**Background**

A regional health authority runs small clinics without a laboratory. It needs a benchtop blood analyzer that takes a finger-prick sample in a single-use pack and gives results the same day. It buys by tender, and its own technicians do the repairs. The maker is a small machining and sheet-metal shop with three-axis mills only and two fitters.

**Goals**

- Measure absorbance from 340 to 700 nm, luminescence, and nucleic acid amplified both by cycling and at constant temperature; count cells from images.
- Spin samples in 0.2 mL tubes at 2,000 g or more over the whole liquid column.
- Handle four liquids at a time, or any one alone: up to 90 µL each, with 50 g carried on each channel. Disposable tips need up to 25 N each to seat.
- Go from any station to any other within 3 s, lifting and lowering included.
- Take the pack at the front and return all its waste in it.
- Let a technician change one liquid channel with hand tools.

**Constraints**

- 100 machines a year; packs by the hundred thousand.
- Works cost up to €14,000 a machine, packs apart.
- At most 360 mm wide, 620 mm deep and 460 mm high; at most 50 kg, for a two-person lift.
- 230 V, 400 W, through an IEC 60320 C14 inlet; an RJ45 network socket.
- Vessels and wells on the 9 mm microplate grid (ANSI/SLAS).
- Rooms of 15 to 30 °C. Air leaving the sample space must be filtered against aerosols.
- IEC 61010-1: opening any cover or the loading door must cut power to fast, spinning and hot parts. What still moves may push a hand with 60 N at most.
- The display must bear a push of 30 N.

# The design

**What the brief loads**

Four tips seated at once put 4 × 25 = 100 N down on the pack and 100 N up on the liquid head. That is the main load case. The second is the spinning rotor. The third is space: seven stations, a pack and the electronics within 360 × 620 mm.

**Fitting a laboratory on a bench**

1. *Stations stand still and the liquid head moves over them.* A carousel inside 360 mm would be about 350 mm across, or 96,000 mm². The microscope's 174 × 145 mm plate alone would take a quarter of it. A sliding deck under a fixed head would need twice its 330 mm of travel, 660 mm, which is over the depth limit. So a gantry covers 222 × 330 mm, with 70 mm of lift.

2. *Two storeys.* Supply, computer and boards cover 73,000 mm². Beside the stations, on a 304 mm wide deck, they would add 240 mm to a depth of 546 mm. They go into a bay below, between a base and a deck joined by four 85 mm legs.

3. *Base and deck are 12 mm aluminium 6061.* In steel the pair would weigh about 16 kg more and take the machine from 43 to 59 kg.

**Moving the head in three seconds**

4. *Belts for X and Y.* Linear motors would also do it, but the cost aim rules them out. Each axis has a size 17 stepper and a 20-tooth pulley, 40 mm a turn. A motor of 0.4 N m on a 6.4 mm pitch radius holds 63 N; we rate it at 40 N. The bridge and head weigh about 3 kg (estimate), so 40 N brings them to 300 mm/s in some 25 ms. The longest move is 0.7 s up, 1.1 s across and 0.7 s down.

5. *12 mm profile rails.* The nozzles stand 90 mm ahead of the beam, so tip pick-up puts 100 N × 90 mm = 9 N m on the X block, which is rated at about 38. The Y blocks lie 72 mm behind the nozzles. With the head over the pack the nearer one takes 100 × 72 × 0.64 = 4.6 N m, against about 36. The side frames are 12 mm steel; the moving beam is aluminium, to keep it light.

**Four channels, 18 mm apart**

6. *Each channel is a thin card with its own lift.* Four size 11 screw motors, 28 mm wide, would force a 36 mm pitch and take some 65 mm off the head's 168 mm of side travel. A flat 32 mm motor lies against the card instead, and drives a rack through 17:52 and 17:60 gears. 8 mN m × 10.8 / 4.25 mm gives 20 N, or 16 N after losses, and 36 N at peak. Seating a tip needs 25 N plus at most 5.3 N of lift spring, less 1.2 N of slide weight: 29 N.

7. *A spring lifts the slide when power fails.* It pulls 1.3 N at the top and 5.3 N at the bottom.

8. *A 3 mm piston with a 14 mm stroke draws 99 µL.* Another 4 mm of travel pushes the tip off, so no second actuator is needed.

9. *Two screws and two dowels hold a card.* The screws pass below and above the beam, so a card comes off forwards and its successor returns to the same place.

**Taking the pack in**

10. *A tray on a lead screw.* Its 220 mm of travel brings the 120 mm pack wholly out past the bowed front. Its nose folds the door down. The drive is limited to 50 N, so it may stay live with the door open.

11. *Rests under the tip rows.* The tray's blocks lie about 195 mm behind the tips. Under 100 N the thin nest alone would sag over 0.2 mm, so two acetal rests stand 0.1 mm below the tray and take the load. Hold-downs lie over the pack's lips, so that no nozzle lifts it.

12. *Pack, magnet sleeve and cuvette are moulded*, since they are used up by the hundred thousand. Used tips go back into closed wells.

**Spinning and measuring**

13. *The rotor sits directly on an outer-rotor motor.* At 10,000 rpm the rim of a swung-out tube runs at 20 mm radius: 1047² × 0.020 = 21,900 m/s², or 2,230 g. Its bottom, at 39 mm, sees 4,360 g. A loaded bucket weighs about 3.5 g and pulls 120 N. A 5 mm steel ring surrounds it.

14. *The spectrometer uses one concave grating*, of 70 mm radius and 400 lines a mm. The spectrum from 340 to 780 nm is 12.7 mm long and the sensor's row 12.8 mm, but the row does not yet lie where it catches 340 nm.

15. *The other stations* are a Peltier cycler, a heated fluorescence reader, a photomultiplier under a shuttered dark well, an ultrasonic horn and an inverted microscope. The stage and focus use the tray's type of motor, bracket and nut.

**Covers, air and safety**

16. *Front, door and bezel are printed in PA12.* Three moulds, two of them large, would have to be paid for by 100 sets a year. The sides, top and rear are 2 mm steel, laser-cut, and all but the rear are bent.

17. *Switches behind both side panels and the door cut the fast drives, the heaters, the blower and the bay's fan* through two relays in series. The side panels cover the screws that tie the hood to the posts and overlap the rear panel, and the front panel's deck screws lie inside. The bezel's four screws are driven from inside the hood: with their heads outside, it would come off with the power on. So these covers cannot come off first. The filter's grille can: it snaps off in front of the blower's port, and has no switch. The coasting rotor keeps its own bus alive, so a further relay, on its own wire from the switches, shorts the spin motor's windings as soon as the chain opens. With the blower off nothing draws air to the filter, so the tray opens the door only after the blower has run for 75 s with the head and all stations at rest. At 2.7 L/s that changes the chamber's 41 L, reckoned empty, 4.9 times, and leaves under 1% of an evenly mixed aerosol.

18. *A blower exhausts through a HEPA cassette*, whose pleated filter changes from outside. A thermoelectric unit cools the chamber.

**Cables**

Three layers of flat cable, together 4 mm thick, roll in a trough beside the right-hand Y rail. The bus cable goes on along the beam to a splitter on the head. The only hose is the cooler's condensate drain.

**Making**

- Plates, frames and blocks: three-axis milling. Edge holes follow in jigs, so they are kept few and square to the faces.
- Round parts: turning. Gears: hobbing.
- Covers and brackets: laser and brake.
- Ramps, guides and the front: nylon powder printing.
- Bought: rails, motors, belts, optics, detectors, fans, supply, computer and screen.

**Assembly and service**

1. Build the cards, rotor and microscope aside.
2. Fit the tray to the deck and set its hold-downs on a pack; add legs, stations and side frames, the right one with the Y belt.
3. Fit feet, supply, computer and boards to the base; lower the deck onto it.
4. Fit the Y rails and set the bridge on them, built up aside with the X belt, head and cards; lay the cables from the open sides.
5. Fit posts, front and rear, then the hood. Slide each side panel 10 mm forward onto its pins and drive two screws from behind.

**Check against the brief**

- Size: met, 320 × 546 × 410 mm.
- Mass: met by estimate, 43 kg.
- 230 V, 400 W: to be tested; 400 W is an estimate. C14 and RJ45: met.
- Absorbance range: missed, just. The sensor's row is centred on 560 nm, and 340 nm falls 6.41 mm from there, past the row's 6.4 mm half. Before release the sensor's seat must move 1 mm toward the slit; 700 nm, 4 mm off centre on the other side, leaves room for that. Lamp output at 340 nm to be tested. Other methods: to be tested.
- 2,000 g: 2,230 g at the worst point; that the motor holds 10,000 rpm against air drag is to be tested.
- Four liquids or any one alone: met, each of the four cards has its own lift and pump. 90 µL: met, 99 µL. 50 g: met, 0.5 N of the lift's 16 N. 25 N a tip: met, 29 N needed of 36 N peak.
- 3 s: met, about 2.6 s.
- Pack at the front: met. Waste returned: every used piece has its place in the pack; pressing tubes and cuvette back under their snap fingers is to be tested.
- Channel change: two M3 screws and the card's bus plug; the reach to the screws from behind the beam is to be tested.
- 9 mm grid: met across the machine, where the channels stand at twice the pitch, and the cuvette's coverslip sits 13.5 mm from its middle, since at 14 mm the inlets would lie 0.5 mm off; missed along it, where the pack's tip rows, sample tube, sleeve and cuvette lie off the grid. Before release the pack must be laid out anew with all four on whole pitches, the cuvette's inlets included; whether its 120 mm still hold them has to be worked out, and the tray's rests must follow the tips.
- Room temperature and filtered exhaust: to be tested.
- Power cut at opened covers: missed. The fast drives, the heaters, the blower and the bay's fan lose power when a side panel or the door opens, and the rotor is braked; but the filter's grille has no switch, and the supply's own fan runs on inside its case. Before release a switch must join the chain that opens when the grille comes off, or the whole cassette, whose screws are reached from outside too. Where it fits beside the pleated filter without a leak has to be worked out, and whether the supply's case will do as a guard for its fan has to be asked of the buyer. Whether the bay stays cool, and aerosols stay in, while the door is open has to be tested, and so has the rotor's stopping time, against the time a hand takes to reach it. The rest of IEC 61010-1 is to be tested.
- Push on a hand: met by rating, 50 N.
- 30 N on the display: met by its straps; the bought screen, which spans the gap between them, is to be tested. With the whole push on the middle of one of the two steel straps, 30 × 110 / 4 / 14 mm³ gives 59 MPa.
- Cost: not costed; parts and hours must be added up against the €14,000 before release. Printed covers, belts and four like screw drives serve it.

Weak spots: with a full 50 g aboard, the lift spring stops about 7 mm short of the top, and friction adds to that; whether a tip then still clears the microscope's lamp and its lead has to be tried. Tips and caps are special to this machine, because the low doorway takes no long tip. The cooler's drain needs a waste hose. There is no stop button: the interlocks stop the fast drives, but only the mains switch, on the rear, stops the tray and the stage; the buyer must say whether a button is wanted. Three changes called for before release are not in the model yet: it still has the pack off the grid and the line sensor 1 mm out of place, and lacks the switch behind the grille; nor has it a stop button.

design.py (build123d, millimetres) builds the pieces and their assembly, and ends with product, the parts list, where each made piece names the folder of its shop programs. Its other words: bodies: what moves as one, the first standing still; joins: how the copies of a body hold; joints: a tree, each at 0 in the pose drawn; stops: copies that meet at the end of a range; couples: gears, screws, belts and cables; followers: pushed along until they touch; springs: their two ends; cables: drawn only; order: each copy with the way it comes from, and how far; show: about six seconds of the product at work; yearly: how many are made in a year; spec: the ratings, loads, sizes and flows of such a product; drives: what moves each axis; tools: tool points with their payload. Part 1 of 6:

FILE: design.py
"""Benchtop blood analyzer: a four-channel pipetting gantry over a deck of stations, fed by a cartridge tray."""

import math
from dataclasses import dataclass, replace
from functools import cache

from build123d import *


UP, DOWN, RIGHT, LEFT, REAR, FRONT = (0, 0, 1), (0, 0, -1), (1, 0, 0), (-1, 0, 0), (0, 1, 0), (0, -1, 0)
SIDES = (1, -1)

# Housing. x = 0 is its middle, y = 0 the front of the corner posts, z = 0 the bench.
HALF, DEPTH, HEIGHT = 160, 480, 410
SKIRT, WAIST, SEAM = 20, 306, 1
KNEE, KNEE_R, SLOPE = 160, 30, 26
BAND, TRIM, TRIM_R = 25, 12, 10
INNER = HALF - TRIM
BOW, BOW_R, BOW_HALF = 36, 700, 100
BEZEL_END, BEZEL_SCREWS, BEZEL_SCREW_DROP = 170, (33, 127), 17
WINDOW, WINDOW_R, WINDOW_Y = (234, 146), 8, 69
DOOR_X, DOOR_Z, DOOR_FACE, DOORWAY = 39, 155, -30, (88, 41)
VENT_D, VENT_START, VENT_PITCH, VENT_RISE, VENT_COUNT = 4, (59, 320), 7.5, 5.5, (14, 10)
FOOT_D, FEET = 30, [(s * 107, y) for s in SIDES for y in (54, 426)]

# Walls and inner edges of the covers
SHEET, BEND_R, FLANGE, TOP_FLANGE, EDGE_BREAK = 2, 2, 28, 18, 0.2
BEND_OUT = SHEET + BEND_R
FRONT_WALL, BEZEL_WALL, DOOR_T = 3, 4, 5
WING_X, WING_Y = INNER - 10, (5, 32)
BACK = DEPTH - 2 * SHEET
SCREEN, SCREEN_SINK, PAD_T, PAD_GAP = (250, 162, 6), 2, 2, 1.4

# A side panel goes on over its pins, slides forward on them and into the rail's hooks, and is screwed from behind
PANEL_SLIDE, PANEL_PINS, PANEL_STUDS = 10, (70, 250, 430), [(42, 308), (295, 369)]
STUD_SHANK, STUD_HEAD, HOOK = 6, (10, 1.5), (-12, 4, -9)
DECK_SEAL, MAT_T, MAT_MARGIN = 8, 8, 5.5

# Door, from the middle of its hinge
HINGE = (DOOR_X, DOOR_FACE + DOOR_T / 2, DOOR_Z - DOORWAY[1] / 2 + 3)
DOOR_HALF, DOOR_TOP, DOOR_SWING, STUB_D = DOORWAY[0] / 2 - 1, 37, 93, 3
SEAL_T, KEEPER_T = 2, 3
REED, REED_X, DOOR_MAGNET, DOOR_MAGNET_Z = (23, 6, 6), -30, (8, 3), 31
DOOR_MAGNET_X = REED_X + 8  # opposite one blade of the reed, so that its field runs along both: about 4 mT at the contact
KEEPER_Y = DOOR_T / 2 + SEAL_T
LEVER, LEVER_DIP, PEG_D, SPRING_X, SPRING_DROP = 14, 45, 2.5, -48, 44
PEG = (LEVER * math.cos(math.radians(LEVER_DIP)), -LEVER * math.sin(math.radians(LEVER_DIP)))
DOOR_SPRING_WIRE, DOOR_SPRING_D, DOOR_SPRING_COILS, DOOR_SPRING_FREE = 0.4, 4, 45, 26
DOOR_SPRING_FITTED = round(SPRING_DROP + PEG[1] - PEG_D, 1)

# Chassis
PLATE, PLATE_HALF, PLATE_FRONT = 12, 152, 5
BASE_LOW = SKIRT + SHEET
BASE_TOP = BASE_LOW + PLATE
LEG_D, LEG_L, SPIGOT_D, SPIGOT_L = 25, 85, 12, 3
DECK_LOW = BASE_TOP + LEG_L
DECK = DECK_LOW + PLATE
LEGS = [(s * 122, y) for s in SIDES for y in (38, 442)]
FRAME_X, FRAME_FRONT, FRAME_H, FRAME_DOWELS = 143, 62, 84, (130, 410)
PANEL_STOP_D, PANEL_STOP_H, PANEL_STOPS = 12, HALF - SHEET - FRAME_X - PLATE / 2, (170, 340)  # they keep a pushed side panel off the bridge

# Miniature profile rails MGN7C, MGN9C, MGN9H and MGN12H
@dataclass(frozen=True)
class Guide:
    width: float
    rail_h: float
    pitch: float
    screw: float
    seat: float
    block: tuple
    holes: tuple
    thread: float


MGN7 = Guide(7, 4.8, 15, 2, 2.5, (22, 17, 8), (8, 12), 2.5)
MGN9 = Guide(9, 6.5, 20, 3, 3, (30, 20, 10), (10, 15), 3)
MGN9H = replace(MGN9, block=(40, 20, 10), holes=(16, 15))
MGN12 = Guide(12, 8, 25, 3, 3.5, (45, 27, 13), (20, 20), 3.5)
BUMPER_D, BUMPER_H, BUMPER_SEAT = 8, 9.5, 5.5

# Gantry. The bridge's y counts from the nozzle row, its z from the top of the Y blocks
Y_REACH, X_REACH, PARK_X, PARK_Y = (42, 372), (-93, 75), DOOR_X, 230
Y_BLOCK, BEAM_Y, BEAM_HALF, BEAM_H, SHOE_Y, SHOE_H = 72, 90, 156.5, 83, 50, 26
BRIDGE_Z = DECK + FRAME_H + MGN12.block[2]
Y_RAIL_L, X_RAIL_L = (b - a + MGN12.block[0] for a, b in (Y_REACH, X_REACH))
X_RAIL_Z, X_BELT_Z, X_WHEELS = 28, 62, (135, -142)
Y_BELT_Z, Y_WHEELS = 45, (453, 68)
ARM_Y, ARM_T = (38, 56), 6
NEMA17, NEMA17_L, NEMA17_HOLES, NEMA17_THREAD, PILOT_D, MOUNT_H = 42, 48, 31, 4.5, 22, 22  # NEMA 17 face
PULLEY_TEETH, BELT_PITCH, PULLEY_R, BELT_W, BELT_Z = 20, 2, 6.1, 6, 6.5
BELT_BACK, BELT_TOOTH, GROOVE_D = 0.63, 0.75, 1.2  # GT2 belt, 1.38 thick over its teeth
CLAMP_L, CLAMP_Y, CLAMP_H, CLAMP_HOLES, CLAMP_SLOT, TENSION = 24, (-4, 13), 11, 10, 3, 2
SLEEVE_L, BELT_SHOE_T = 11.2, 1.5

# Pipette cards. x and y count from the nozzle, z from the card's foot with the nozzle up
CHANNELS, GRID = 4, 9  # ANSI/SLAS microplate grid
CARD_XS = [2 * GRID * (k - (CHANNELS - 1) / 2) for k in range(CHANNELS)]
CARD_Z, CARD_H, CARD_X, CARD_Y, CARD_FLOOR = 200, 130, (-7.5, 3.5), (27, 71), 1
HEAD_PLATE_T, HEAD_HALF, CARD_MIDDLE, CARD_DOWELS = 6, 35, sum(CARD_X) / 2, (14, 116)
Z_TRAVEL, Z_DOWN, Z_BLOCK = 70, 18, 85
Z_RAIL_L, Z_RAIL_Z = Z_TRAVEL + MGN7.block[0], Z_BLOCK - Z_TRAVEL / 2
MODULE, BACKLASH, PINION_TEETH, WHEEL_TEETH = 0.5, 0.06, 17, (52, 60)
PINION_R = MODULE * PINION_TEETH / 2
PITCH_Y, RACK_Y, RACK_X, RACK_T, RACK_TOP, RACK_TAB = 37.5, 31, 3.7, 2.5, 150, 15.5
GEAR_X, CLUSTER_L, PINION_W, MOTOR_PINION_W, WHEEL_W, HUB_D, JOURNAL_D, STUD_D = 3.6, 5, 2.8, 2.5, 2, 6, 3.5, 3
MESH_ANGLES = (100, 55)
OUTPUT_AXIS = Vector(PITCH_Y + PINION_R, 72)
MIDDLE_AXIS = OUTPUT_AXIS + Vector(PINION_R + MODULE * WHEEL_TEETH[1] / 2, 0).rotate(Axis.Z, MESH_ANGLES[1])
MOTOR_AXIS = MIDDLE_AXIS + Vector(PINION_R + MODULE * WHEEL_TEETH[0] / 2, 0).rotate(Axis.Z, MESH_ANGLES[0])
FLAT_MOTOR_D, FLAT_MOTOR_PCD, FLAT_SHAFT, GLUE_GAP, PUMP_MOTOR_L = 32, 24, (1, 0.75), 0.015, 40
PIPETTE_BOARD, PIPETTE_BOARD_AT, PIPETTE_BOARD_HOLES = (29, 74, 1), (49.5, 47), [(-10, -33), (10, 33)]
PUMP_HALF, PUMP_Y, PUMP_Z, PUMP_WINDOW, PUMP_BACK = 8.5, (-6, 19), (58, 98), (68, 94), 15
PISTON_D, PISTON_L, SCREW_Y, NUT_W, NUT_H, STROKE, EJECT = 3, 27, 9, 6.5, 8, 14, 4
NUT_Z = PUMP_WINDOW[0] + EJECT
NOZZLE_L, NOZZLE_D, NOZZLE_TAPER, NOZZLE_HUB, NOZZLE_SPIGOT, SEAL_BORE, SEAL_LEAD_IN = 32, 5.2, (4.2, 4.8, 7), 8, 6, 4.7, 0.3
STRIPPER_T, STRIPPER_W, STRIPPER_HOLE = 1.5, 10, 5.5
STRIPPER_Z = PUMP_Z[0] - NOZZLE_L + NOZZLE_TAPER[2]

# A spring lifts each slide of 1.2 N with 1.3 N at the top of its travel and 5.3 N at the bottom, so a nozzle rises when the power drops
LIFT_AT, LIFT_LOW, LIFT_HIGH, LIFT_POST, LIFT_REBATE = (-6.4, 30), 61, 147, (38, 150), (-3.5, 34.5)
LIFT_WIRE, LIFT_D, LIFT_COILS, LIFT_FREE = 0.5, 5, 106, 61
ANCHOR_D, ANCHOR_NECK, ANCHOR_LENGTHS = 2, 1.8, (10, 18)
LIFT_FITTED = LIFT_HIGH - LIFT_LOW + Z_DOWN - ANCHOR_D

# Without power a relay on the card's board shorts the motor, which then damps the rise (94 N s/m, 1.7 times critical): at most 40 mm/s, and 2 mm/s at the top
# The slide lands on a urethane buffer of 55 N/mm. From its full 100 mm/s (65 mJ in the rotor) it would press that by 1.5 with 85 N: 225 MPa in the output pinion's teeth.
BUFFER_D, BUFFER_L, BUFFER_PIN = 9, 7, 3

# The pump motor's flat lead lies glued in a groove of the frame. From the lead guide to the lead clamp it hangs in a loop, which rolls in front of the gears
LEAD_T, LEAD_SLOT, LEAD_X, LEAD_YS, LEAD_GROOVE, LEAD_EXIT = 0.6, 0.7, -6.3, (17, 24.5), (68.3, 2.4, 3.2), 56
GUIDE_X, GUIDE_T, GUIDE_Z, MOTOR_CAN, LEAD_CLAMP = (-8.5, 3), 5, (106, 128), 15.4, (17.4, 6, 3)
MOTOR_TOP, LOOP_R = PUMP_Z[1] + PUMP_MOTOR_L, (LEAD_YS[1] - LEAD_YS[0]) / 2
LOOP_Z = MOTOR_TOP - (Z_TRAVEL + Z_DOWN) / 2

# Lead screw drives: NEMA 11 face, Tr5x2 screw
NEMA11, NEMA11_L, NEMA11_HOLES, NEMA11_THREAD, LEAD, SCREW_D, SCREW_H = 28, 33, 23, 2.5, 2, 5, 16
BRACKET_T, BRACKET_HOLES, BRACKET_FOOT = 8, 39, 6
NUT_FLANGE, NUT_HOLES, NUT_D = (22, 10, 3), 15, 8
CARRIAGE, BLOCK_GRIP = (MGN9.block[2], MGN9.block[2] + 12), 5.5

# Tray, from the middle of its front on the deck
TRAY_AT, TRAY_TRAVEL, TRAY_HALF, TRAY_L, TRAY_BLOCK, TRAY_RAILS = (DOOR_X, 38, DECK), 220, 40, 232, 220, 28
TRAY_RAIL_L = TRAY_TRAVEL + MGN9H.block[0]
TRAY_SCREW_X, TRAY_MOTOR_Y, TRAY_END_Y, TRAY_WALL, TRAY_FLOOR = 56, 256, -20, 10, 3
NOSE_L, NOSE_W, BEARING_SEAT, BEARING_LEAD_IN = 18, 24, 9.99, 0.4
NEST_PLAY, LEAD_IN, LEAD_IN_ANGLE = 0.2, 4, 30
REST_D, REST_H, RESTS = 10, CARRIAGE[0] - 0.1, [(s * 11.5, 28) for s in SIDES]

# Cartridge and what it holds, from the middle of its foot
CARTRIDGE, CARTRIDGE_KEY, CARTRIDGE_FOOT, CARTRIDGE_WALL = (72, 120, 18), 8, 1, 1.6
DRAFT, RIB_DRAFT, RIB, RIBS = 1, 0.6, 1, [GRID * row for row in (1.5, 2.5)]
SHUT_OFF = 3  # the lean of the faces on which the mould's halves shut
LIP_HALF, LIP_Y, LIP_Z, LIP_RAMP = 39.5, (-46, 50), 10, (5, 1)
CUP, CUP_WALL, FOIL = (6, 5.6, 12), 0.8, (66, 27, 0.1)
CARTRIDGE_AT = (0, TRAY_WALL + CARTRIDGE[1] / 2, CARRIAGE[0] + TRAY_FLOOR)
TIP_WELLS = [(x, GRID * row) for row in (-5.5, -4.5) for x in CARD_XS]
REAGENT_WELLS = [(GRID * k, GRID * row) for row in (-2, -1, 0) for k in range(-3, 4)]
CAP_WELLS, TUBE_WELLS = ([(x, GRID * row) for x in CARD_XS] for row in (1, 2))
SAMPLE_WELL, SLEEVE_WELL, SLEEVE_SOCKET = ((GRID * k, -30) for k in (-3, 1, 3))
CUVETTE, CUVETTE_Y, CUVETTE_REST, SOCKETS, SOCKET = (66, 25, 2), 42, 2.5, (GRID, 3 * GRID), (6.8, 5.5)
COVERSLIP, COVERSLIP_X, COVERSLIP_SINK, CHAMBER, CHAMBER_PORTS = (18, 18, 0.17), -1.5 * GRID, 0.2, (4.5, 14, 0.1), 10
MAGNET, MAGNET_SEAT, SLEEVE, SLEEVE_WALL, SLEEVE_ARM = (3, 15), 3, (5, 11.5), 0.75, (8, 1.2)
RIM_D, RIM_T, CAP_PLUG, CAP_FLANGE, CAP_FLOOR, CAP_GRIP = 8, 1, 5, 1.5, 0.1, 0.02
TUBE_L, TUBE_D, TUBE_WALL, TUBE_CONE, WELL_NECK = 20, 6, 0.3, (2.4, 11), 3  # 0.2 mL PCR tube
TIP_STEM, TIP_WALL, TIP_FILTER = [(4.4, 0), (3.9, 6.5), (3.7, 14.1), (1.1, 20.6)], 0.25, 2  # diameters, each so far under the rim

# Each tip, tube and cap, the sleeve and the cuvette lie on lugs between two snap fingers, which let go at 6 to 8 N
# That is more than a pierced cap's foil grips a tip (under 3 N), and less than a cap holds in its tube (14 N) or a nozzle in its socket (12 N).
LUG_H, LUG_W, LUG_WALL, CRADLE_PLAY = 4, 3.6, 1, 0.15
FINGER_T, FINGER_W, FINGER_NOSE, FINGER_RISE, FINGER_WINDOW = 0.8, 2.6, 0.6, 1.4, 1.05
FENCE_GAP, GATE_RELIEF = 6, (7, 1.5)  # the stub of the cuvette's gate, 3 wide and up to 0.5 proud, lies in a gap of the fence, and on the stage in a round relief
HOLD_DOWN_Y, HOLD_DOWN_T, HOLD_DOWN_REACH, HOLD_DOWN_PLAY = (26, 72), 4, 37, 0.3  # from the tray's front
HOLD_DOWN_Z = CARTRIDGE_AT[2] + LIP_Z + CARTRIDGE_WALL + HOLD_DOWN_PLAY
LEFT_POST, RIGHT_POST, RIGHT_FOOT = (-49, -41), (69.5, 74), (56, 8)

# Centrifuge, from its axis on the deck
CENTRIFUGE_AT = (-68, 72, DECK)
DAMPER_H, DAMPER_PCD, SPIN_MOTOR, SPIN_PCD = 8, 44, (30, 12), 18
SPIN_MOTOR_Z = DAMPER_H + SHEET
ROTOR_Z = SPIN_MOTOR_Z + SPIN_MOTOR[1]
BUCKETS, PIVOT_R, PIVOT_Z, FORK_HALF, FORK_T, BUCKET_D = 4, 24, 34, 11.5, 8, 11
GRIP_RING, GRIP_GROOVE, GRIP_Z = (TUBE_D, 1), (7.7, 1.3), 2.3
GUARD_D, GUARD_WALL, GUARD_H = 110, 5, 44

# Microscope, from its optical axis on the deck
SCOPE_AT, SCOPE_PLATE, SCOPE_T = (-38, 345, DECK), (-70, 104, -42, 103), 8
STAGE_TRAVEL, FOCUS_TRAVEL, STAGE_Y, STAGE_NEST = (75, 25), 5, 76, 9
STAGE_RAIL_L = tuple(t + MGN9.block[0] for t in STAGE_TRAVEL)
SADDLE_Z, SADDLE_HALF = SCOPE_T + CARRIAGE[1], 15
STAGE_X_SCREW, STAGE_Y_SCREW, TABLE_EAR = (69, 35), (-34, 95), 68
COLUMN, COLUMN_Y, COLUMN_T = (-20, 84, -91), 40, 10
FOCUS_RAIL, FOCUS_SCREW, CARRIER_Z = (30, -29), (60, -62), (-41, -17)
OBJECTIVE_THREAD, C_MOUNT, TUBE_THREAD = (25, 0.75), (25.4, 25.4 / 32), (18, 1)  # M25x0.75 objective, C-mount camera
OBJECTIVE_D, FOLD_HALF, FOLD_Z, FOLD_AXIS, PRISM, CAMERA_TUBE_L, LENS_D, LENS_SEAT = 30, 19, (-85, -49), -68, 20, 60, 20, 2
LAMP_Z, LAMP_POST, LAMP_D, EPI_LAMP_Z = (54, 62), (-42, -31), 16, (-91, -79)

# Other stations, each from its middle on the deck
CYCLER_AT, SINK, FINS, PELTIER, CYCLER_CLAMP = (-45, 162, DECK), (76, 58, 6), (48, 47, 25), (40, 4), (58, 13)
FIN_GAPS, FIN_GAP, FIN_PITCH, CLAMP_LIFT = 8, 2.7, 4.3, 0.4
CYCLER_BLOCK_H, THERMISTOR, THERMISTOR_Z = 18, (2, 18), 12
SHUTTER_HUB, SHUTTER_SHAFT, SHUTTER_W, SHUTTER_ROOM, SOLENOID_Z = (8, 7), (1.5, 1.2), 14, 8, 12
LUMINOMETER_AT, LUMINOMETER, DARK_WELL, SOLENOID_AT, SHUTTER_SWING = (-108, 162, DECK), (44, 60, 34), (8, -12), (-4, 4), 60
LIGHT_TRAP, DARK_CAP_ROOF, WELL_WINDOW, WELL_WINDOW_Z = (12, 17, 4), 3, (10, 1), 11
READER_AT, READER, READER_LIFT, READER_WELLS, READER_EYE, HEATER = (-50, 213, DECK), (78, 20, 24), 6, 6, 12, (6, 50, 4.5)
SONICATOR_AT, TRANSDUCER, NODE_FLANGE, NODE_RING = (-115, 213, DECK), (20, 64), (24.4, 3), (20, 2.5)
MOUNT_D, MOUNT_L, MOUNT_BORE, MOUNT_SPIGOT, MOUNT_SEAT = 38, 30, 21.5, (24, 3), (25.4, 7.4)
HORN_D, HORN_L, HORN_STEP = (15, 9), 64, (28, 32)  # half a wave at 40 kHz, with its step and its well
SPECTROMETER_AT, SPECTROMETER, SPECTROMETER_ROOM, SPECTROMETER_FLOOR = (-73, 260, DECK), (110, 50, 34), (-49, 27, 21), 8
CELL_X, CELL, BEAM_SIDE, BEAM_Z, SENSOR_WAY = 40, 14, -5, 18, (8, 11)

# The slit faces the grating square on. It and the sensor's row lie level on the Rowland circle, where the row spans 340 to 780 nm
GRATING_R, GRATING_LINES, GRATING, MID_WAVE = 70, 400, (5, 22, 20), 560e-6
SLIT, OPTIC_T, LINE_SENSOR, PIXEL_ROW = (0.1, 2), 3, (15, 13), (12.8, 1)
ROWLAND = (SPECTROMETER_ROOM[1] - OPTIC_T - GRATING_R / 2, BEAM_SIDE)
SENSOR_ANGLE = 2 * math.degrees(math.asin(MID_WAVE * GRATING_LINES))
NEST_AT, NEST_H, MAGNET_TOOL, TOOL_SOCKET = (80, 345, DECK), 34, (-4, 8), (4.6, 6)  # nozzle 3 fetches the magnet, nozzle 4 the sleeve
CAMERA_Z, CAMERA_PLACES = 34, [((128, 49, DECK), -90), ((90, 400, DECK), 0)]

# Electrics
SUPPLY_AT, SUPPLY = (83, 185, BASE_TOP), (127, 230, 41)
COMPUTER_AT, COMPUTER = (101, 368, BASE_TOP), (96, 106, 36)
BOARD, BOARD_HOLES, STANDOFF_H = (70, 90, 1.6), (62, 82), 8
POWER_BOARD, POWER_BOARD_HOLES = (86, 100, 1.6), (78, 92)
POWER_BOARD_AT, STATION_BOARDS, STEPPER_BOARDS = (-28, 60), [(-25, 162), (-108, 125)], [(-25, 262), (-108, 275)]
EARTH_AT, BONDS_AT, LUG_T, LOCK_WASHER_T = (45, 455), [(25, 455), (44, 345)], 1, 0.5
MESH, MESH_OPENING, MESH_HOLES, MESHES = (60, 0.8), 56, 50, [(58, 40), POWER_BOARD_AT, STATION_BOARDS[0]]
POWER_PLUGS = {"supply": (36, -30), "screen": (37, -3), "bay fan": (37, 5), "blower": (37, 13), "computer": (35, 22), "door": (0, -44), "interlock 1": (-11, -44), "interlock 2": (-22, -44),
               **{f"bus {k + 1}": (-31, 33 - 12 * k) for k in range(5)}}
STEPPER_PLUGS = {"bus": (0, -38), **{f"motor {k + 1}": (21 * k - 21, 31) for k in range(3)}, **{f"home {k + 1}": (12 * k - 18, 39) for k in range(4)}}
STATION_PLUGS = {"bus": (0, -38), "three-phase": (-13, 39), "bridge": (14, 39), **{f"load {k + 1}": (26, 28 - 12 * k) for k in range(4)}, **{f"sensor {k + 1}": (-25, -18 - 9 * k) for k in range(2)}}
PIPETTE_PLUGS = {"bus": (-7.5, -20), "pump": (-10.5, -6), "motor": (-4, 32.5)}

# Cable ways. Three layers of flat cable, as width and thickness, roll in a trough along Y; the bus rolls on along the beam.
FLAT_CABLES = {"bus": (7, 1.6), "signals": (7, 1), "motor": (5.6, 1.4)}  # 2 x AWG 22 + 3 x AWG 26; 4 + 3 x AWG 28; 4 x AWG 24
FLAT_SLOT = (max(w for w, _ in FLAT_CABLES.values()) + 0.4, sum(t for _, t in FLAT_CABLES.values()))
FLAT_CLIP, FLAT_BASE, CLIP, CLIP_SLOT, CLIP_WALL, LEAD_GAP = 10, 3, (10, 12), 9.4, 1, 3
LANE_X, Y_ANCHOR, Y_LOOP, Y_LOOP_R, ARM_ANCHOR = 121, 252, 158, 15.5, -30
TROUGH, TROUGH_Y = (15, 20, 2), (62, 258)
LANE_Y, X_ANCHOR, X_LOOP, HEAD_ANCHOR, SPLITTER = 93, -37, -77, -20, (24, 12, 6)
GROMMET_D, GROMMET_COLLAR, PLUG_WAY = 14, 3, 10
GROMMETS = [(LANE_X, 272), (121, 345), (-15, 20), (-118, 296), (-12, 121), (78, 372), (-11, 293), CENTRIFUGE_AT[:2]]
RISER_X, RISER_CLIPS = -129.5, (220, 345)

# Rear panel, as x and z
# The blower lies above the head's way. It draws 2.7 L/s in through the vents' mats, and drives it out through the HEPA filter with 80 Pa.
EXHAUST_AT, BLOWER, BLOWER_FLANGE, BLOWER_PORT, BLOWER_EYE = (-74, 375), (76, 30), (64, 5), (42, 24), 48
FILTER, FILTER_DROP, FILTER_FRAME = (108, 120, 32), 44, 3
BAY_FAN_AT, BAY_FAN = (-55, 76.5), (80, 25, 71.5)
COOLER_AT, COOLER_SIZE, COOLER_PORTS, DRAIN_AT, DRAIN_D = (45, 370), (130, 56, 60), 54, (-52, 23), 6
PANEL_EARTH_AT = (25, 58)
INLET_AT, INLET_HOLE = (75, 80), (28, 48)  # IEC 60320 C14
NETWORK_AT, NETWORK_HOLE = (20, 80), (17, 15)  # RJ45

# ISO metric screws: coarse pitch, clearance hole and counterbore
PITCH = {2: 0.4, 2.5: 0.45, 3: 0.5, 4: 0.7, 5: 0.8, 6: 1, 8: 1.25}
CLEARANCE = {2: 2.4, 2.5: 2.9, 3: 3.4, 4: 4.5, 5: 5.5, 6: 6.6}
COUNTERBORE = {2: 4.4, 3: 6.2, 4: 8, 5: 10}
CAP, BUTTON, PAN, SERRATED = "ISO4762", "ISO7380", "ISO7045", "serrated flange button screw"
HEADS = {CAP: {2: (3.8, 2), 2.5: (4.5, 2.5), 3: (5.5, 3), 4: (7, 4), 5: (8.5, 5), 6: (10, 6)}, BUTTON: {3: (5.7, 1.65), 4: (7.6, 2.2)}, PAN: {2: (4, 1.6)}, SERRATED: {4: (9.4, 2.2)}}
CLINCH_NUT, LOCK_NUT = {3: (4.2, 6.3, 1.5), 4: (5.4, 7.9, 2)}, {4: (7, 3.2, 5)}
PRESS = 0.02  # a pressed dowel's hole is reamed so much under size
HEX_KEY = {2: 1.5, 2.5: 2, 3: 2.5, 4: 3, 5: 4, 6: 5}
DRILL_POINT = math.tan(math.radians(20))


# ---------------------------------------------------------------- places and features

HERE, FLIPPED = Location(), Rot(180, 0, 0)
STANDING = (Align.CENTER, Align.CENTER, Align.MIN)
HANGING = (Align.CENTER, Align.CENTER, Align.MAX)
HOLE_TABLE, PROFILE_TABLE, FLANGE_TABLE = [], [], []


def roof(y):
    """Height of the housing's top at y."""
    return HEIGHT - max(KNEE - y, 0) * math.tan(math.radians(SLOPE))


def seat(spot, way, x_dir=None):
    return Plane(origin=spot, x_dir=x_dir, z_dir=way).location


def facing(way, spots):
    return [seat(spot, way) for spot in spots]


def within(units, *places):
    return [unit * place for unit in units for place in places]


def at_x(x, spots):
    return [(x, y, z) for y, z in spots]


def at_y(y, spots):
    return [(x, y, z) for x, z in spots]


def at_z(z, spots):
    return [(x, y, z) for x, y in spots]


def square(a, b=None, about=(0, 0)):
    return [(about[0] + i * a / 2, about[1] + j * (b or a) / 2) for i in SIDES for j in SIDES]


def pair(a, b=0, about=(0, 0)):
    return [(about[0] + s * a / 2, about[1] + s * b / 2) for s in SIDES]


def circle(pcd, count, start=0, about=(0, 0)):
    angles = [math.radians(start + 360 * k / count) for k in range(count)]
    return [(about[0] + pcd / 2 * math.cos(a), about[1] + pcd / 2 * math.sin(a)) for a in angles]


def across(y):
    """The sketch plane of x and z at y; it extrudes toward the front."""
    return Plane.XZ.offset(-y)


def corners(sketch, inside):
    """The sharp inside, or outside, corners of a sketch."""
    found = []
    for face in sketch.faces():
        for vertex in face.vertices():
            here = Vector(vertex)
            ways = [e % 0 if (e @ 0 - here).length < 1e-5 else -(e % 1) for e in face.edges() if min((e @ 0 - here).length, (e @ 1 - here).length) < 1e-5]
            if len(ways) == 2 and (ways[0] + ways[1]).length > 0.05 and face.is_inside(here + (ways[0] + ways[1]).normalized() * 0.05) != inside:
                found.append(vertex)
    return found


class Window(BaseSketchObject):
    """A rectangle given by its edges."""

    def __init__(self, x0, x1, y0, y1, radius=0, mode=Mode.ADD):
        face = Pos((x0 + x1) / 2, (y0 + y1) / 2) * Face.make_rect(abs(x1 - x0), abs(y1 - y0))
        super().__init__(face.fillet_2d(radius, face.vertices()) if radius else face, mode=mode)


class Slab(BasePartObject):
    """A block given by its faces."""

    def __init__(self, x0, x1, y0, y1, z0, z1, mode=Mode.ADD):
        super().__init__(Solid.make_box(x1 - x0, y1 - y0, z1 - z0, Plane((x0, y0, z0))), mode=mode)


def shop_holes(kind, places, d, depth, core=None, run_out=0, pitch=None):
    """Holes down from each place, entered in the hole table; a blind one runs on at its core size to the drill's point."""
    outline = [(0, 0), (d / 2, 0), (d / 2, -depth)]
    if core:
        outline += [(core / 2, -depth), (core / 2, -depth - run_out)] * bool(run_out) + [(0, -depth - run_out - core / 2 * DRILL_POINT)]
    else:
        outline += [(0, -depth)]
    with Locations(*places):
        add(Solid.revolve(Face(Wire.make_polygon([(r, 0, z) for r, z in outline])), 360, Axis.Z), mode=Mode.SUBTRACT)
    HOLE_TABLE.extend(dict(kind=kind, d=d, depth=depth, core=core, run_out=run_out, pitch=pitch, place=place) for place in places)


def drilled(places, d, depth, blind=False):
    shop_holes("drill", places, d, depth, d if blind else None)


def counterbored(places, d, depth):
    shop_holes("counterbore", places, d, depth)


def reamed(places, d, depth, blind=False):
    shop_holes("ream", places, d, depth, round(d - 0.2, 1) if blind else None, 0.6 * blind)


def threaded(places, d, depth, blind=False, pitch=None):
    pitch = pitch or PITCH[d]
    shop_holes("tap", places, d, depth, d - pitch if blind else None, 2 * pitch * blind, pitch)


def led_in(place, d, size):
    """The chamfer at a bore's mouth."""
    with Locations(place):
        Cone(d / 2 - size, d / 2 + size, 2 * size, align=HANGING, mode=Mode.SUBTRACT)


def tube_wells(places):
    """Wells with a tube's taper: its cone seats in them, with its tip clear of the floor."""
    tip, cone = TUBE_CONE
    drilled(places, tip, WELL_NECK + cone + 0.5, blind=True)
    counterbored(places, TUBE_D + 0.1, WELL_NECK)
    with Locations(*within(places, Pos(0, 0, -WELL_NECK))):
        Cone(tip / 2, TUBE_D / 2, cone, align=HANGING, mode=Mode.SUBTRACT)


def nozzle_sockets(spots):
    """Moulded sockets with a nozzle's taper, in which it wedges about 5 deep."""
    d, high = SOCKET
    with Locations(*spots):
        Cone(d / 2, d / 2 - 0.1, high, align=STANDING)
        Cone(NOZZLE_TAPER[0] / 2 - 0.06, NOZZLE_TAPER[1] / 2 - 0.1, high, align=STANDING, mode=Mode.SUBTRACT)


@dataclass(frozen=True)
class Fixing:
    """Like screws. The spots lie on the tapped face; the heads bear one grip above it, along way."""

    d: float
    length: float
    grip: float
    way: tuple
    spots: list
    head: str = CAP

    def seats(self, height, places=()):
        return [place * seat(Vector(spot) + Vector(self.way) * height, self.way) for place in places or [HERE] for spot in self.spots]

    def mirrored(self):
        return replace(self, way=(-self.way[0], *self.way[1:]), spots=[(-x, y, z) for x, y, z in self.spots])

    def threads(self, depth):
        """Its tapped holes, as a bought unit lists them."""
        return [thread(False, self.d, spot, Vector(spot) - Vector(self.way) * depth) for spot in self.spots]


def thread(male, d, start, end, pitch=None):
    return {"male": male, "d": d, "pitch": pitch or PITCH[d], "from": list(start), "to": list(end)}


def tap(fixing, *places, through=None):
    """The tapped holes of a fixing: through so much, or blind and a pitch and a half past the screws' tips."""
    depth = through or math.ceil(2 * (fixing.length - fixing.grip + 1.5 * PITCH[fixing.d])) / 2
    threaded(fixing.seats(0, places), fixing.d, depth, blind=not through)


def clear(fixing, *places, sink=0, thick=None, above=0):
    """The clearance holes of a fixing, in a layer that starts so far above the tapped face; sink is the counterbore's depth."""
    thick = thick or fixing.grip + sink - above
    drilled(fixing.seats(above + thick, places), CLEARANCE[fixing.d], thick)
    if sink:
        counterbored(fixing.seats(above + thick, places), COUNTERBORE[fixing.d], sink)


def turned(*outline):
    """Revolves an outline of radius and height about z."""
    revolve(Face(Wire.make_polygon([(r, 0, z) for r, z in outline])), Axis.Z)
    PROFILE_TABLE.append(outline)


def flange(corner, web, leg, height, length, thick=SHEET, radius=BEND_R):
    """A square bend and its flange. web and leg point away from the outside corner; it runs on along web x leg."""
    out = thick + radius
    with BuildSketch(Plane(origin=corner, x_dir=web, z_dir=Vector(web).cross(Vector(leg)))) as section:
        with Locations((out, out)):
            Circle(out)
            Circle(radius, mode=Mode.SUBTRACT)
        Window(0, out, 0, out, mode=Mode.INTERSECT)
        Window(0, thick, out, height)
    extrude(section.sketch, amount=length, dir=Vector(web).cross(Vector(leg)))
    FLANGE_TABLE.append(dict(corner=corner, web=web, leg=leg, height=height, length=length, radius=radius))


def break_edges(cover, outward):
    """Breaks the cut edges on a sheet cover's outside: those of its main face, its bends and its flanges."""
    bends = [f for f in cover.faces().filter_by(GeomType.CYLINDER) if f.radius and abs(f.radius - BEND_OUT) < 0.01]
    folds = {e for bend in bends for e in bend.edges().filter_by(GeomType.LINE)}
    outside = [cover.faces().sort_by(Axis((0, 0, 0), outward))[-1]] + [f for f in cover.faces() if folds.intersection(f.edges())]
    cut = {e for f in outside for e in f.edges()} - folds
    chamfer([e for e in cover.edges() if e in cut], EDGE_BREAK)


def rail_holes(guide, length):
    count = int((length - 2 * guide.screw - 2) // guide.pitch) + 1
    return [guide.pitch * (k - (count - 1) / 2) for k in range(count)]


def rail_screws(guide, length, screw, picks):
    return Fixing(guide.screw, screw, guide.seat, UP, [(rail_holes(guide, length)[k], 0, 0) for k in picks])


def block_screws(guide, screw, grip, head=CAP):
    return Fixing(guide.screw, screw, grip, UP, at_z(guide.block[2], square(*guide.holes)), head)


def bumper_screws(length):
    return Fixing(3, 12, BUMPER_SEAT, UP, at_z(0, pair(length + BUMPER_D)))


# ---------------------------------------------------------------- where the units stand

SCREEN_PLANE = Plane(origin=(0, WINDOW_Y, roof(WINDOW_Y)), x_dir=RIGHT, z_dir=Vector(UP).rotate(Axis.X, SLOPE))
AT_HINGE = Pos(HINGE)
FRAMES = [Pos(s * FRAME_X, 0, DECK) for s in SIDES]
BRIDGE = Pos(0, PARK_Y, BRIDGE_Z)
SHOES = [Pos(s * FRAME_X, 0, 0) for s in SIDES]
HEAD = Pos(PARK_X, PARK_Y, CARD_Z)
CARDS = [HEAD * Pos(x, 0, 0) for x in CARD_XS]
SLIDES = [card * Pos(0, 0, -Z_DOWN) for card in CARDS]
TRAY, CENTRIFUGE, SCOPE, CYCLER = Pos(TRAY_AT), Pos(CENTRIFUGE_AT), Pos(SCOPE_AT), Pos(CYCLER_AT)
DARK_BOX, AT_READER, SONICATOR, AT_SPECTROMETER, NEST = Pos(LUMINOMETER_AT), Pos(READER_AT), Pos(SONICATOR_AT), Pos(SPECTROMETER_AT), Pos(NEST_AT)
CAMERAS = [Location(spot, (0, 0, turn)) for spot, turn in CAMERA_PLACES]
BOARDS = [Pos(x, y, BASE_TOP + STANDOFF_H) for x, y in (POWER_BOARD_AT, *STATION_BOARDS, *STEPPER_BOARDS)]
EXHAUST, BAY, COOLER, INLET, NETWORK, PANEL_EARTH = (seat((x, BACK + SHEET, z), REAR, RIGHT) for x, z in (EXHAUST_AT, BAY_FAN_AT, COOLER_AT, INLET_AT, NETWORK_AT, PANEL_EARTH_AT))

# Rails and blocks: x along the travel, z away from the seat, each in the coordinates of the piece that carries it
Y_RAIL = seat((0, sum(Y_REACH) / 2 + Y_BLOCK, FRAME_H), UP, REAR)
Y_CARRIAGE = seat((0, Y_BLOCK, -MGN12.block[2]), UP, REAR)
X_RAIL = seat((sum(X_REACH) / 2, BEAM_Y, X_RAIL_Z), FRONT, RIGHT)
X_CARRIAGE = seat((0, BEAM_Y, BRIDGE_Z + X_RAIL_Z - CARD_Z), FRONT, RIGHT)
Z_RAIL, Z_CARRIAGE = (seat((0, CARD_Y[0], z), FRONT, UP) for z in (Z_RAIL_Z, Z_BLOCK))
TRAY_RAIL, TRAY_CARRIAGE = ([seat((s * TRAY_RAILS, y, 0), UP, REAR) for s in SIDES] for y in (TRAY_BLOCK - TRAY_TRAVEL / 2, TRAY_BLOCK))
STAGE_X_RAIL, STAGE_Y_RAIL = seat((0, STAGE_Y, SCOPE_T), UP, RIGHT), seat((0, STAGE_Y, SADDLE_Z), UP, REAR)
FOCUS_GUIDE = seat((FOCUS_RAIL[0], COLUMN_Y, FOCUS_RAIL[1]), FRONT, UP)

# Belt drives: z away from the wall, x from the idler to the motor
Y_MOTOR, Y_IDLER = (seat((-PLATE / 2, y, Y_BELT_Z), LEFT, REAR) for y in Y_WHEELS)
X_MOTOR, X_IDLER = (seat((x, BEAM_Y, X_BELT_Z), FRONT, RIGHT) for x in X_WHEELS)
Y_CLAMP = seat((FRAME_X - PLATE / 2 - MGN12.block[2], sum(ARM_Y) / 2, DECK + Y_BELT_Z - BRIDGE_Z), RIGHT, REAR)
X_CLAMP = seat((0, BEAM_Y - MGN12.block[2], BRIDGE_Z + X_BELT_Z - CARD_Z), REAR, LEFT)

# Screw drives and their nuts: z from the motor toward the load, y away from the seat
TRAY_DRIVE, TRAY_NUT = (seat((TRAY_SCREW_X, y, SCREW_H), FRONT, RIGHT) for y in (TRAY_MOTOR_Y, TRAY_BLOCK))
STAGE_X_DRIVE, STAGE_X_NUT = (seat((x, STAGE_X_SCREW[1], SCOPE_T + SCREW_H), LEFT, FRONT) for x in (STAGE_X_SCREW[0], SADDLE_HALF))
STAGE_Y_DRIVE, STAGE_Y_NUT = (seat((STAGE_Y_SCREW[0], y, SADDLE_Z + SCREW_H), FRONT, RIGHT) for y in (STAGE_Y_SCREW[1], TABLE_EAR))
FOCUS_DRIVE, FOCUS_NUT = (seat((FOCUS_SCREW[0], COLUMN_Y - SCREW_H, z), UP, LEFT) for z in (FOCUS_SCREW[1], CARRIER_Z[0]))

# Seats of pins, bearings, lamps and the like, z pointing out of the hole
RACK_AT = Plane.YZ.offset(RACK_X).location
Z_TOP_STOP, Z_LOW_STOP = facing(FRONT, [(0, CARD_Y[0], Z_RAIL_Z + s * (Z_RAIL_L + size) / 2) for s, size in zip(SIDES, (BUFFER_D, 2))])
BACKING_PIN = seat((CARD_X[1], RACK_Y - 1.05, OUTPUT_AXIS.Y + 6), RIGHT)
CARD_PINS = facing(REAR, [(CARD_MIDDLE, CARD_Y[1], z) for z in CARD_DOWELS])
UPPER_ANCHOR, LOWER_ANCHOR = seat((*LIFT_AT, LIFT_HIGH), LEFT), seat((*LIFT_AT, LIFT_LOW), REAR)
PULLEY_SCREW = seat((7, 0, 14), RIGHT)
BELT_SHOE = seat((0, PULLEY_R + BELT_BACK, BELT_Z), REAR, RIGHT)
NOZZLE_SCREW = seat((-PUMP_HALF, 0, PUMP_Z[0] + NOZZLE_SPIGOT / 2), LEFT)
SHUTTER = DARK_BOX * seat((*SOLENOID_AT, SHUTTER_ROOM - 0.3), DOWN, Vector(DARK_WELL) - Vector(SOLENOID_AT))
THERMISTOR_AT = seat((2 * GRID, GRID / 2, THERMISTOR_Z), RIGHT)
HEATER_SCREW = seat((18, -READER[1] / 2, READER_LIFT + HEATER[2]), FRONT)
BALL_PLUNGER = seat((0, 2 * TRAY_WALL + CARTRIDGE[1] - 0.6, CARTRIDGE_AT[2] + 2.5), REAR)
END_BEARING = seat((TRAY_SCREW_X, TRAY_END_Y, SCREW_H), REAR)
FORKS = [Rot(0, 0, 360 * k / BUCKETS) * Pos(PIVOT_R, 0, PIVOT_Z) for k in range(BUCKETS)]
PIVOT_PINS = [fork * seat((0, s * FORK_HALF, 0), (0, s, 0)) for fork in FORKS for s in SIDES]
FOCUS_STOPS = facing(FRONT, [(10, COLUMN_Y, z + s * (FOCUS_TRAVEL / 2 + 2)) for z, s in zip(CARRIER_Z[::-1], SIDES)])
CAMERA_TUBE = seat((-FOLD_HALF, 0, FOLD_AXIS), LEFT, REAR)
HEATER_AT = seat((READER[0] / 2, 0, READER_LIFT + HEATER[2]), RIGHT)
LAMP_AT = seat((SPECTROMETER[0] / 2, BEAM_SIDE, BEAM_Z), RIGHT)
SLIT_AT, LINE_SENSOR_AT = (Location((*ROWLAND, BEAM_Z), (0, 0, angle)) * seat((GRATING_R / 2 + OPTIC_T, 0, 0), LEFT, REAR) for angle in (0, SENSOR_ANGLE))
DOOR_MAGNET_SEAT = seat((DOOR_MAGNET_X, DOOR_T / 2, DOOR_MAGNET_Z), REAR)
REED_SEAT = seat((REED_X, KEEPER_Y + KEEPER_T, DOOR_TOP + 2.5), REAR, RIGHT)
PANEL_PIN_SEATS = facing(DOWN, [(s * FRAME_X, y, BASE_LOW) for s in SIDES for y in PANEL_PINS])
PANEL_STUD_SEATS = [seat((s * (HALF - SHEET), y, z), (-s, 0, 0)) for s in SIDES for y, z in PANEL_STUDS]
MESH_SEATS = [seat((x, y, BASE_LOW), DOWN, RIGHT) for x, y in MESHES]

# Cable clips and the trough: x along the cables, z away from the face that carries them
AT_TROUGH = seat((LANE_X, 0, DECK), UP, REAR)
ARM_CLIP, BEAM_CLIP, HEAD_CLIP = seat((LANE_X, ARM_Y[0], ARM_ANCHOR), FRONT, UP), Pos(X_ANCHOR, LANE_Y, BEAM_H), Pos(HEAD_ANCHOR, LANE_Y, CARD_H + SHEET)
FLAT_CLIPS = [AT_TROUGH * Pos(Y_ANCHOR, 0, TROUGH[2]), BRIDGE * ARM_CLIP, BRIDGE * BEAM_CLIP, HEAD * HEAD_CLIP]
LEAD_CLIPS = [seat((RISER_X, BACK, z), FRONT, UP) for z in RISER_CLIPS]

# Sensors, each from its screw. The tray's tail covers the first of its two only when in, and clears the second only when out.
# Nozzles, plungers, stage Y and focus find home by running slowly against a stop until their encoders stand.
Y_HOME = seat((-PLATE / 2, 97, FRAME_H - 12), LEFT, FRONT)
X_HOME = seat((-108, BEAM_Y, 48.5), FRONT, LEFT)
TRAY_HOMES = [seat((0, y, 0), UP, REAR) for y in (TRAY_BLOCK - 4, TRAY_L - TRAY_TRAVEL - 3)]
STAGE_HOME = seat((36, 56, SCOPE_T), UP, RIGHT)
INTERLOCKS = [seat((s * PLATE / 2, 252, 50), (s, 0, 0), (0, s, 0)) for s in SIDES]
PANEL_STOP_SEATS = [frame * seat((s * PLATE / 2, y, FRAME_H - 10), (s, 0, 0)) for frame, s in zip(FRAMES, SIDES) for y in PANEL_STOPS]
AIR_SENSOR = FRAMES[1] * seat((PLATE / 2, Y_WHEELS[1], Y_BELT_Z), RIGHT, UP)

# ---------------------------------------------------------------- fixings
# Set screws, and all screws of the moving units and the centrifuge, are set with threadlocker.
# Serrated screws cut through the covers' coat, and so bond them to the earthed rear panel.

LEG_TOPS = Fixing(6, 25, PLATE, UP, at_z(DECK_LOW, LEGS))
LEG_FEET = Fixing(6, 25, PLATE, DOWN, at_z(BASE_TOP, LEGS))
FRAME_SCREWS = Fixing(5, 25, PLATE, DOWN, [(0, y, 0) for y in (82, 252, 450)])
POST_SCREWS = Fixing(4, 20, INNER - WING_X, RIGHT, [(WING_X, 20, z + PLATE / 2) for z in (BASE_LOW, DECK_LOW)])
RAIL_TAB_SCREW = Fixing(4, 12, 5, RIGHT, [(INNER, 24, WAIST - 12)])
BEZEL_FIXING = Fixing(3, 10, SEAM + BEZEL_WALL, LEFT, [(INNER, y, roof(y) - BEZEL_SCREW_DROP) for y in BEZEL_SCREWS], BUTTON)
TOP_SCREWS = Fixing(4, 8, SHEET, LEFT, [(INNER, y, HEIGHT - 14) for y in (200, 320, 440)], BUTTON)
TOP_REAR_SCREWS = Fixing(4, 8, 2 * SHEET, REAR, at_y(BACK, pair(240, about=(0, HEIGHT - 11))), SERRATED)
SIDE_REAR_SCREW = Fixing(4, 12, 2 * SHEET, REAR, [(FRAME_X, BACK, DECK + 70)], BUTTON)
SIDE_TOP_SCREW = Fixing(4, 8, 2 * SHEET, REAR, [(FRAME_X, BACK, 365)], SERRATED)
REAR_LOW_SCREWS, REAR_DECK_SCREWS = (Fixing(4, 10, SHEET, REAR, at_y(BACK, pair(210, about=(0, z + PLATE / 2))), BUTTON) for z in (BASE_LOW, DECK_LOW))
FRONT_LOW_SCREWS = Fixing(4, 10, SHEET, DOWN, at_z(BASE_LOW, pair(200, about=(0, 14))), BUTTON)
FRONT_DECK_SCREWS = Fixing(4, 12, 4, UP, at_z(DECK, pair(250, about=(0, 14))), BUTTON)
KEEPER_SCREWS = Fixing(3, 6, KEEPER_T, REAR, at_y(KEEPER_Y, pair(106, about=(0, 20))))
SCREEN_SCREWS = Fixing(3, 6, SHEET, DOWN, at_z(0, pair(0, 110)), BUTTON)
SCREEN_STRAPS = [SCREEN_PLANE.location * Location((s * 132, 0, -SCREEN_SINK - SCREEN[2] - PAD_GAP), (0, 0, 90 - s * 90)) for s in SIDES]

Y_RAIL_SCREWS, X_RAIL_SCREWS = rail_screws(MGN12, Y_RAIL_L, 10, (0, 2, 4, 6, 9, 12, 14)), rail_screws(MGN12, X_RAIL_L, 10, (0, 2, 4, 8))
Z_RAIL_SCREWS, TRAY_RAIL_SCREWS = rail_screws(MGN7, Z_RAIL_L, 6, (0, 2, 5)), rail_screws(MGN9H, TRAY_RAIL_L, 10, (0, 1, 2, 6, 10))
STAGE_X_RAIL_SCREWS, STAGE_Y_RAIL_SCREWS = rail_screws(MGN9, STAGE_RAIL_L[0], 10, (0, 4)), rail_screws(MGN9, STAGE_RAIL_L[1], 10, (0, 2))
Y_BUMPERS, X_BUMPERS, TRAY_BUMPERS, STAGE_X_BUMPERS, STAGE_Y_BUMPERS = map(bumper_screws, (Y_RAIL_L, X_RAIL_L, TRAY_RAIL_L, *STAGE_RAIL_L))
SHOE_SCREWS, HEAD_SCREWS, PUMP_SCREWS = block_screws(MGN12, 16, 13), block_screws(MGN12, 6, 3, BUTTON), block_screws(MGN7, 6, PUMP_Y[1] - PUMP_BACK)
CARRIAGE_SCREWS, TRAY_SCREWS = block_screws(MGN9, 8, BLOCK_GRIP), block_screws(MGN9H, 8, BLOCK_GRIP)
BEAM_SCREWS = Fixing(5, 16, 6.5, REAR, [(0, BEAM_Y, z) for z in (8, 20)])
ARM_SCREWS = Fixing(3, 20, 11.5, LEFT, [(-MGN12.block[1] / 2, y, 8) for y in (54, 72)])
GANTRY_MOTOR_SCREWS = Fixing(3, 35, MOUNT_H + 9, DOWN, at_z(MOUNT_H, square(NEMA17_HOLES)))
IDLER_SCREW = Fixing(3, 20, SLEEVE_L + 0.5, UP, [(0, 0, 0)])
CLAMP_SCREWS = Fixing(3, 10, 2.7, DOWN, at_z(0, pair(CLAMP_HOLES)))
SENSOR_SCREW = Fixing(3, 10, 3, UP, [(0, 0, 0)])

INTERLOCK_SCREWS = Fixing(2, 12, 6, UP, at_z(0, pair(9.5)))
CAP_SCREWS = Fixing(3, 8, SHEET, UP, [(x, CARD_Y[1] + HEAD_PLATE_T / 2, CARD_H) for x in (-6, 31)], BUTTON)
CLIP_SCREW = Fixing(3, 6, FLAT_BASE - 1.7, UP, [(0, 0, 0)], BUTTON)
TROUGH_SCREWS = [Fixing(3, 8, TROUGH[2], UP, [(TROUGH_Y[0] + 6, 0, 0)], BUTTON), Fixing(3, 8, TROUGH[2] + CLIP_SCREW.grip, UP, [(Y_ANCHOR, 0, 0)], BUTTON)]
CARD_SCREWS = Fixing(3, 12, HEAD_PLATE_T, REAR, [(CARD_MIDDLE, CARD_Y[1], z) for z in (5, 125)])
FLAT_MOTOR_SCREWS = Fixing(2, 3, 0.9, RIGHT, at_x(CARD_FLOOR, circle(FLAT_MOTOR_PCD, 3, MESH_ANGLES[0], tuple(MOTOR_AXIS))), PAN)
RACK_SCREWS = Fixing(2, 6, RACK_T, RIGHT, [(RACK_X, 17, PUMP_Z[0] + z) for z in (3.5, 12.5)])
PUMP_MOTOR_SCREWS = Fixing(2, 6, PUMP_Z[1] - PUMP_WINDOW[1], DOWN, at_z(PUMP_Z[1], pair(11, about=(0, SCREW_Y))))
STRIPPER_SCREWS = Fixing(2, 5, STRIPPER_T, FRONT, [(0, PUMP_Y[0] - 1, NUT_Z + z) for z in (1.9, 6.1)])
GUIDE_SCREWS = Fixing(2, 6, 2.5, FRONT, at_y(CARD_Y[0], pair(0, 10, (0, sum(GUIDE_Z) / 2 + 2))))
PIPETTE_BOARD_SCREWS = Fixing(2, 4, PIPETTE_BOARD[2], LEFT, [(CARD_FLOOR - 1.5, PIPETTE_BOARD_AT[0] - u, PIPETTE_BOARD_AT[1] + v) for u, v in PIPETTE_BOARD_HOLES], PAN)

BRACKET_SCREWS = Fixing(3, 12, BRACKET_FOOT, REAR, at_y(-SCREW_H, pair(BRACKET_HOLES, about=(0, BRACKET_T / 2))))
SCREW_MOTOR_SCREWS = Fixing(2.5, 10, BRACKET_T, UP, at_z(0, square(NEMA11_HOLES)))
NUT_SCREWS = Fixing(3, 10, NUT_FLANGE[2], DOWN, at_z(0, pair(NUT_HOLES)))
END_BLOCK_SCREWS = Fixing(3, 20, PLATE, DOWN, at_z(0, pair(14, about=(TRAY_SCREW_X, TRAY_END_Y - 4))))
NOSE_SCREWS = Fixing(3, 10, 4, FRONT, at_y(0, pair(16, about=(0, SCREW_H))))
REST_SCREWS = Fixing(3, 12, 6, UP, at_z(0, RESTS))
LEFT_HOLD_SCREWS, RIGHT_HOLD_SCREWS = (Fixing(3, 18, PLATE, DOWN, at_z(0, pair(0, 34, (x, sum(HOLD_DOWN_Y) / 2)))) for x in (sum(LEFT_POST) / 2, RIGHT_FOOT[0] + 6))

DAMPER_SCREWS = Fixing(3, 6, SHEET, UP, at_z(DAMPER_H, circle(DAMPER_PCD, 3, 15)), BUTTON)
SPIN_MOTOR_SCREWS = Fixing(2, 4, SHEET, DOWN, at_z(SPIN_MOTOR_Z, circle(SPIN_PCD, 3, 75)))
ROTOR_SCREWS = Fixing(2, 12, 9.5, UP, at_z(ROTOR_Z, circle(SPIN_PCD, 4, 45)))
GUARD_SCREWS = Fixing(3, 20, PLATE, DOWN, at_z(0, circle(GUARD_D - GUARD_WALL, 3, 60)))
GUARD_LID_SCREWS = Fixing(3, 8, SHEET, UP, at_z(GUARD_H, circle(GUARD_D - GUARD_WALL, 3, 60)), BUTTON)

SCOPE_SCREWS = Fixing(5, 16, SCOPE_T, UP, at_z(0, [(-64, -32), (95, -32), (-64, 97), (95, 97)]))
COLUMN_SCREWS = Fixing(4, 12, 3.5, UP, [(x, COLUMN_Y + COLUMN_T / 2, 0) for x in (-10, 20, 76)])
FOLD_SCREWS = Fixing(4, 20, COLUMN_T, REAR, at_y(COLUMN_Y, pair(20, about=(0, FOLD_AXIS))))
LAMP_ARM_SCREWS = Fixing(3, 12, 4.5, DOWN, at_z(SCOPE_T, pair(11, about=(0, sum(LAMP_POST) / 2))))

SINK_SCREWS = Fixing(4, 16, SINK[2], UP, at_z(0, pair(66)))
CYCLER_CLAMP_SCREWS = Fixing(3, 18, CYCLER_CLAMP[1], UP, at_z(SINK[2], square(51)))
SINK_FAN_SCREWS = Fixing(3, 20, 15, DOWN, at_z(-FINS[2], square(40)))
LUMINOMETER_SCREWS = Fixing(4, 20, PLATE, DOWN, at_z(0, [(12, 20), (-17, -25)]))
PMT_SCREWS = Fixing(3, 10, 3, DOWN, at_z(-PLATE, pair(0, 32, DARK_WELL)))
SOLENOID_SCREWS = Fixing(2, 4, 1.8, DOWN, at_z(SOLENOID_Z, pair(0, 11, SOLENOID_AT)))
READER_SCREWS = Fixing(3, 35, READER_LIFT + READER[2] - 3.5, UP, at_z(0, pair(68, 12)))
READER_BAR_SCREWS = Fixing(3, 12, 6, UP, at_z(0, pair(57)))
READER_BARS = [seat((0, s * READER[1] / 2, READER_LIFT + READER_EYE), (0, s, 0), RIGHT) for s in SIDES]
SONICATOR_SCREWS = Fixing(3, 40, MOUNT_L + SHEET, DOWN, at_z(-PLATE, circle(32, 3, 60)))
SPECTROMETER_SCREWS = Fixing(4, 20, PLATE, DOWN, at_z(0, [(42, 18), (42, -18), (-34, 0)]))
SPECTROMETER_LID_SCREWS = Fixing(3, 8, SHEET, UP, at_z(SPECTROMETER[2], square(103, 43)), BUTTON)
NEST_SCREW = Fixing(4, 20, PLATE, DOWN, [(0, 0, 0)])
CAMERA_SCREWS = Fixing(2, 5, SHEET, REAR, at_y(0, pair(14, 14, (0, CAMERA_Z))))
CAMERA_FOOT_SCREWS = Fixing(3, 10, SHEET, UP, at_z(0, pair(12, about=(0, 14))))

SUPPLY_SCREWS = Fixing(4, 16, PLATE, DOWN, at_z(0, square(70, 150)))
COMPUTER_SCREWS = Fixing(3, 16, PLATE, DOWN, at_z(0, square(48, 60)))
POWER_BOARD_SCREWS, BOARD_SCREWS = (Fixing(3, 6, BOARD[2], UP, at_z(0, square(*holes))) for holes in (POWER_BOARD_HOLES, BOARD_HOLES))
STANDOFFS = POWER_BOARD_SCREWS.seats(-STANDOFF_H, BOARDS[:1]) + BOARD_SCREWS.seats(-STANDOFF_H, BOARDS[1:])
EARTH_STUD = Fixing(4, 20, 0, DOWN, at_z(BASE_LOW, [EARTH_AT]))
BOND_SCREWS = Fixing(4, 12, LUG_T + LOCK_WASHER_T, UP, at_z(BASE_TOP, BONDS_AT))
MESH_SCREWS = Fixing(3, 6, MESH[1], UP, at_z(0, square(MESH_HOLES)), BUTTON)
EXHAUST_SCREWS = Fixing(3, 10, SHEET + FILTER_FRAME, UP, at_z(-SHEET, square(54, 20)), BUTTON)
BAY_FAN_SCREWS = Fixing(4, 35, BAY_FAN[1] + SHEET, UP, at_z(-SHEET - BAY_FAN[1], square(BAY_FAN[2])), BUTTON)
PANEL_EARTH_SCREW = Fixing(4, 10, SHEET + LOCK_WASHER_T + LUG_T, UP, [(0, 0, -SHEET - LOCK_WASHER_T - LUG_T)], BUTTON)
COOLER_SCREWS = Fixing(3, 6, SHEET, UP, at_z(-SHEET, square(118, 32)), BUTTON)
INLET_SCREWS, NETWORK_SCREWS = (Fixing(3, 8, 3, UP, at_z(0, pair(span)), BUTTON) for span in (40, 28))
CLINCH_SEATS = {3: INLET_SCREWS.seats(-SHEET, [INLET]) + NETWORK_SCREWS.seats(-SHEET, [NETWORK]), 4: TOP_REAR_SCREWS.seats(0) + SIDE_TOP_SCREW.seats(0) + SIDE_TOP_SCREW.mirrored().seats(0)}

# ---------------------------------------------------------------- covers

def bow_plan(half, back, inset=0):
    """The bowed front in plan, run straight back to y = back."""
    sag = BOW_R - math.sqrt(BOW_R**2 - BOW_HALF**2)
    with BuildSketch() as plan:
        with BuildLine():
            crown = ThreePointArc((-BOW_HALF, sag - BOW), (0, -BOW), (BOW_HALF, sag - BOW))
            TangentArc(crown @ 1, (half, 0), tangent=crown % 1)
            TangentArc(crown @ 0, (-half, 0), tangent=-(crown % 0))
            Polyline((half, 0), (half, back), (-half, back), (-half, 0))
        make_face()
        if inset:
            offset(amount=-inset, kind=Kind.INTERSECTION)
    return plan.sketch


def roof_line(drop, front, back):
    """The side view of all that lies so far below the roof."""
    with BuildSketch(Plane.YZ) as side:
        Polygon((front, 0), (back, 0), (back, HEIGHT - drop), (KNEE, HEIGHT - drop), (front, roof(front) - drop), align=None)
        fillet([v for v in side.vertices() if abs(v.X - KNEE) < 0.01], KNEE_R)
    return side.sketch
